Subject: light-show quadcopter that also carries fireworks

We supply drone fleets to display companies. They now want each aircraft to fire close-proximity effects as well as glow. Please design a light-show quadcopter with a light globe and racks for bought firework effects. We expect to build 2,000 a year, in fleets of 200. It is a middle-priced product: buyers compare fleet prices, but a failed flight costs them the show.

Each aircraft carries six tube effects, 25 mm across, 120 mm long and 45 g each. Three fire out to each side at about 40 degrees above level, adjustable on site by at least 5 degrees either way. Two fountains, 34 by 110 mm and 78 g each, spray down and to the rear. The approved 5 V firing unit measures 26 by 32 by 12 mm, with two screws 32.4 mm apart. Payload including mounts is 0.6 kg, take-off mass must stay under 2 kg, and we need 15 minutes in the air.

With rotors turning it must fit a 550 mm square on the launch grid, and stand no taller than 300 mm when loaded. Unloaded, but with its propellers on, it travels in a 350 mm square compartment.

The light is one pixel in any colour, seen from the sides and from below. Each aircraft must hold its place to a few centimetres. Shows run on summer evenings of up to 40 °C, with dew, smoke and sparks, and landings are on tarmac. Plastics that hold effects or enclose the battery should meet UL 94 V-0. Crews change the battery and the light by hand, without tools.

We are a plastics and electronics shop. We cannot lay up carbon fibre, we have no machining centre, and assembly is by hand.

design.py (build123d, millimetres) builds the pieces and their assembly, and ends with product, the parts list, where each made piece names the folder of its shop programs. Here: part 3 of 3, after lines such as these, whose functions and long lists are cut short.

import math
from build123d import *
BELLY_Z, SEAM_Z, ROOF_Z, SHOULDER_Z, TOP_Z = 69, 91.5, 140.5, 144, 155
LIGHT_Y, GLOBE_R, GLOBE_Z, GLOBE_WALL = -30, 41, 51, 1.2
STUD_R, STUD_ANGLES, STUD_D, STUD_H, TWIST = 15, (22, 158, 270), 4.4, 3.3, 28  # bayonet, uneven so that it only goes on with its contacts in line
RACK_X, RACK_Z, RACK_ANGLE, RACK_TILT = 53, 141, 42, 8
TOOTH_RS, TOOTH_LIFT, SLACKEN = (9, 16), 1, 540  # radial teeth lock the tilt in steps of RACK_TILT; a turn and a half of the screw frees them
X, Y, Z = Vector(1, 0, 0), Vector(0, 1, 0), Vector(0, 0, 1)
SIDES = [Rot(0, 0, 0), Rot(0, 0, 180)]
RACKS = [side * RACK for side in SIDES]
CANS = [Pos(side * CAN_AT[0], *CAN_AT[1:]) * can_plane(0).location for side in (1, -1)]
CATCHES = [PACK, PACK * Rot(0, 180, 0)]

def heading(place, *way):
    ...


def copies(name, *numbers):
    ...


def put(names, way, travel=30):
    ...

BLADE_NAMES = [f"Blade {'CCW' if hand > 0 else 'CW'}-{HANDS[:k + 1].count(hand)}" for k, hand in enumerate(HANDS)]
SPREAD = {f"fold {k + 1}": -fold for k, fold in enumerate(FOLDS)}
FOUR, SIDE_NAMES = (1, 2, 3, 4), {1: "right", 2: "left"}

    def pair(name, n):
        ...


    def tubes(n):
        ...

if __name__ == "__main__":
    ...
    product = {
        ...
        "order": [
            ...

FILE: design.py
            {**put("@light", -Z), "turn": {"at": [0, LIGHT_Y, BELLY_Z], "axis": [0, 0, 1], "angle": -TWIST}},
            put(copies("Hub", *FOUR), Z), put(copies("Hub screw", *range(1, 9)), Z), put(copies("Blade washer", *range(1, 17, 2)), Z),
            *[put(name, Z, 12) for name in BLADE_NAMES],  # the blades are weighed, and paired within 0.01 g
            put(copies("Blade spring", *range(1, 9)), Z), put(copies("Blade washer", *range(2, 17, 2)), Z), put(copies("Blade screw", *range(1, 9)), Z),
            *[step for n, side in SIDE_NAMES.items() for step in (
                {"group": f"{side} bracket", "steps": [{"put": [f"Side bracket-{n}"]}, put(f"Canister clip {side}-1", -Z), put(pair("Clip nut", n), heading(SIDES[n - 1], 1, 0, 0), 40),
                                                       put(pair("Clip screw", n), Z)]},
                put(f"@{side} bracket", heading(SIDES[n - 1], 1, 0, 0)))],
            put("Saddle-1", Z, 110), put(pair("Saddle screw", 1), X, 50), put(pair("Saddle screw", 2), -X, 50),
            put(["Firing module-1", "Safety key-1"], Z), put(pair("Module screw", 1), Z),
            *[step for n, rack in enumerate(RACKS, 1) for step in (
                put(f"Pivot nut-{n}", heading(rack, 0, 1, 0), 20), {"put": [f"Tube holder-{n}"], "path": [heading(rack, 0, -TOOTH_LIFT, 0), heading(rack, 0, 0, 30)]},
                put(f"Pivot washer-{n}", heading(rack, 0, -1, 0), 20), put(f"Pivot screw-{n}", heading(rack, 0, -1, 0), 20))],
            {"group": "cells", "steps": [{"put": ["Cell-1"]}, *[put(f"Cell-{n}", Z) for n in (2, 3, 4)], put("Cell pad-1", -Z), put("Cell top pad-1", Z), put("Cell shield-1", -Y),
                                         put("Cell spacer-1", Y), {"group": "pack board", "steps": [{"put": ["Battery board-1"]}, put("Battery socket-1", Y)]}, put("@pack board", Y)]},
            {"group": "face", "steps": [{"put": ["Battery face-1"]}, put("Gauge lens-1", Y), put("Battery key-1", Y), put("Gauge board-1", Y), put(pair("Gauge screw", 1), Y),
                                        *[step for n in (1, 2) for step in (
                                            {"group": f"catch {n}", "steps": [{"put": [f"Battery catch-{n}"]}, put(f"Catch spring-{n}", heading(CATCHES[n - 1], -1, 0, 0))]}, put(f"@catch {n}", Y))]]},
            {"group": "battery", "steps": [{"put": ["Battery case-1"]}, put("@cells", -Y, 120), put("@face", -Y)]},
            put("@battery", -Y, 140),  # the bezel pushes the catches in by their ramps
            *[step for n, rack in enumerate(RACKS, 1) for step in (
                put(tubes(n), heading(rack, 0, 0, 1), 70), {"put": [f"Rack tie-{n}"], "in_place": "tied"},
                put([f"Canister effect-{n}", f"Canister foil-{n}"], heading(CANS[n - 1], 0, 0, -1), 75), {"put": [f"Canister tie-{n}"], "in_place": "tied"})],
        ],
        "show": [
            *[{"move": {f"{side} {joint}": value for side in SIDE_NAMES.values()}, "seconds": seconds}
              for joint, value, seconds in (("clamp", SLACKEN, 0.3), ("tilt.slide", TOOTH_LIFT, 0.2), ("tilt.turn", RACK_TILT, 0.8), ("tilt.slide", 0, 0.2), ("clamp", 0, 0.3))],
            {"light": True, "seconds": 0.5},
            {"move": SPREAD, "seconds": 1.2},
            {"move": {f"rotor {n}": 2160 for n in FOUR}, "seconds": 3, "steady": True},
        ],
        "spec": {"grams": 1600, "volts": 14.8, "watts": 235, "run_hours": 0.25},
    }
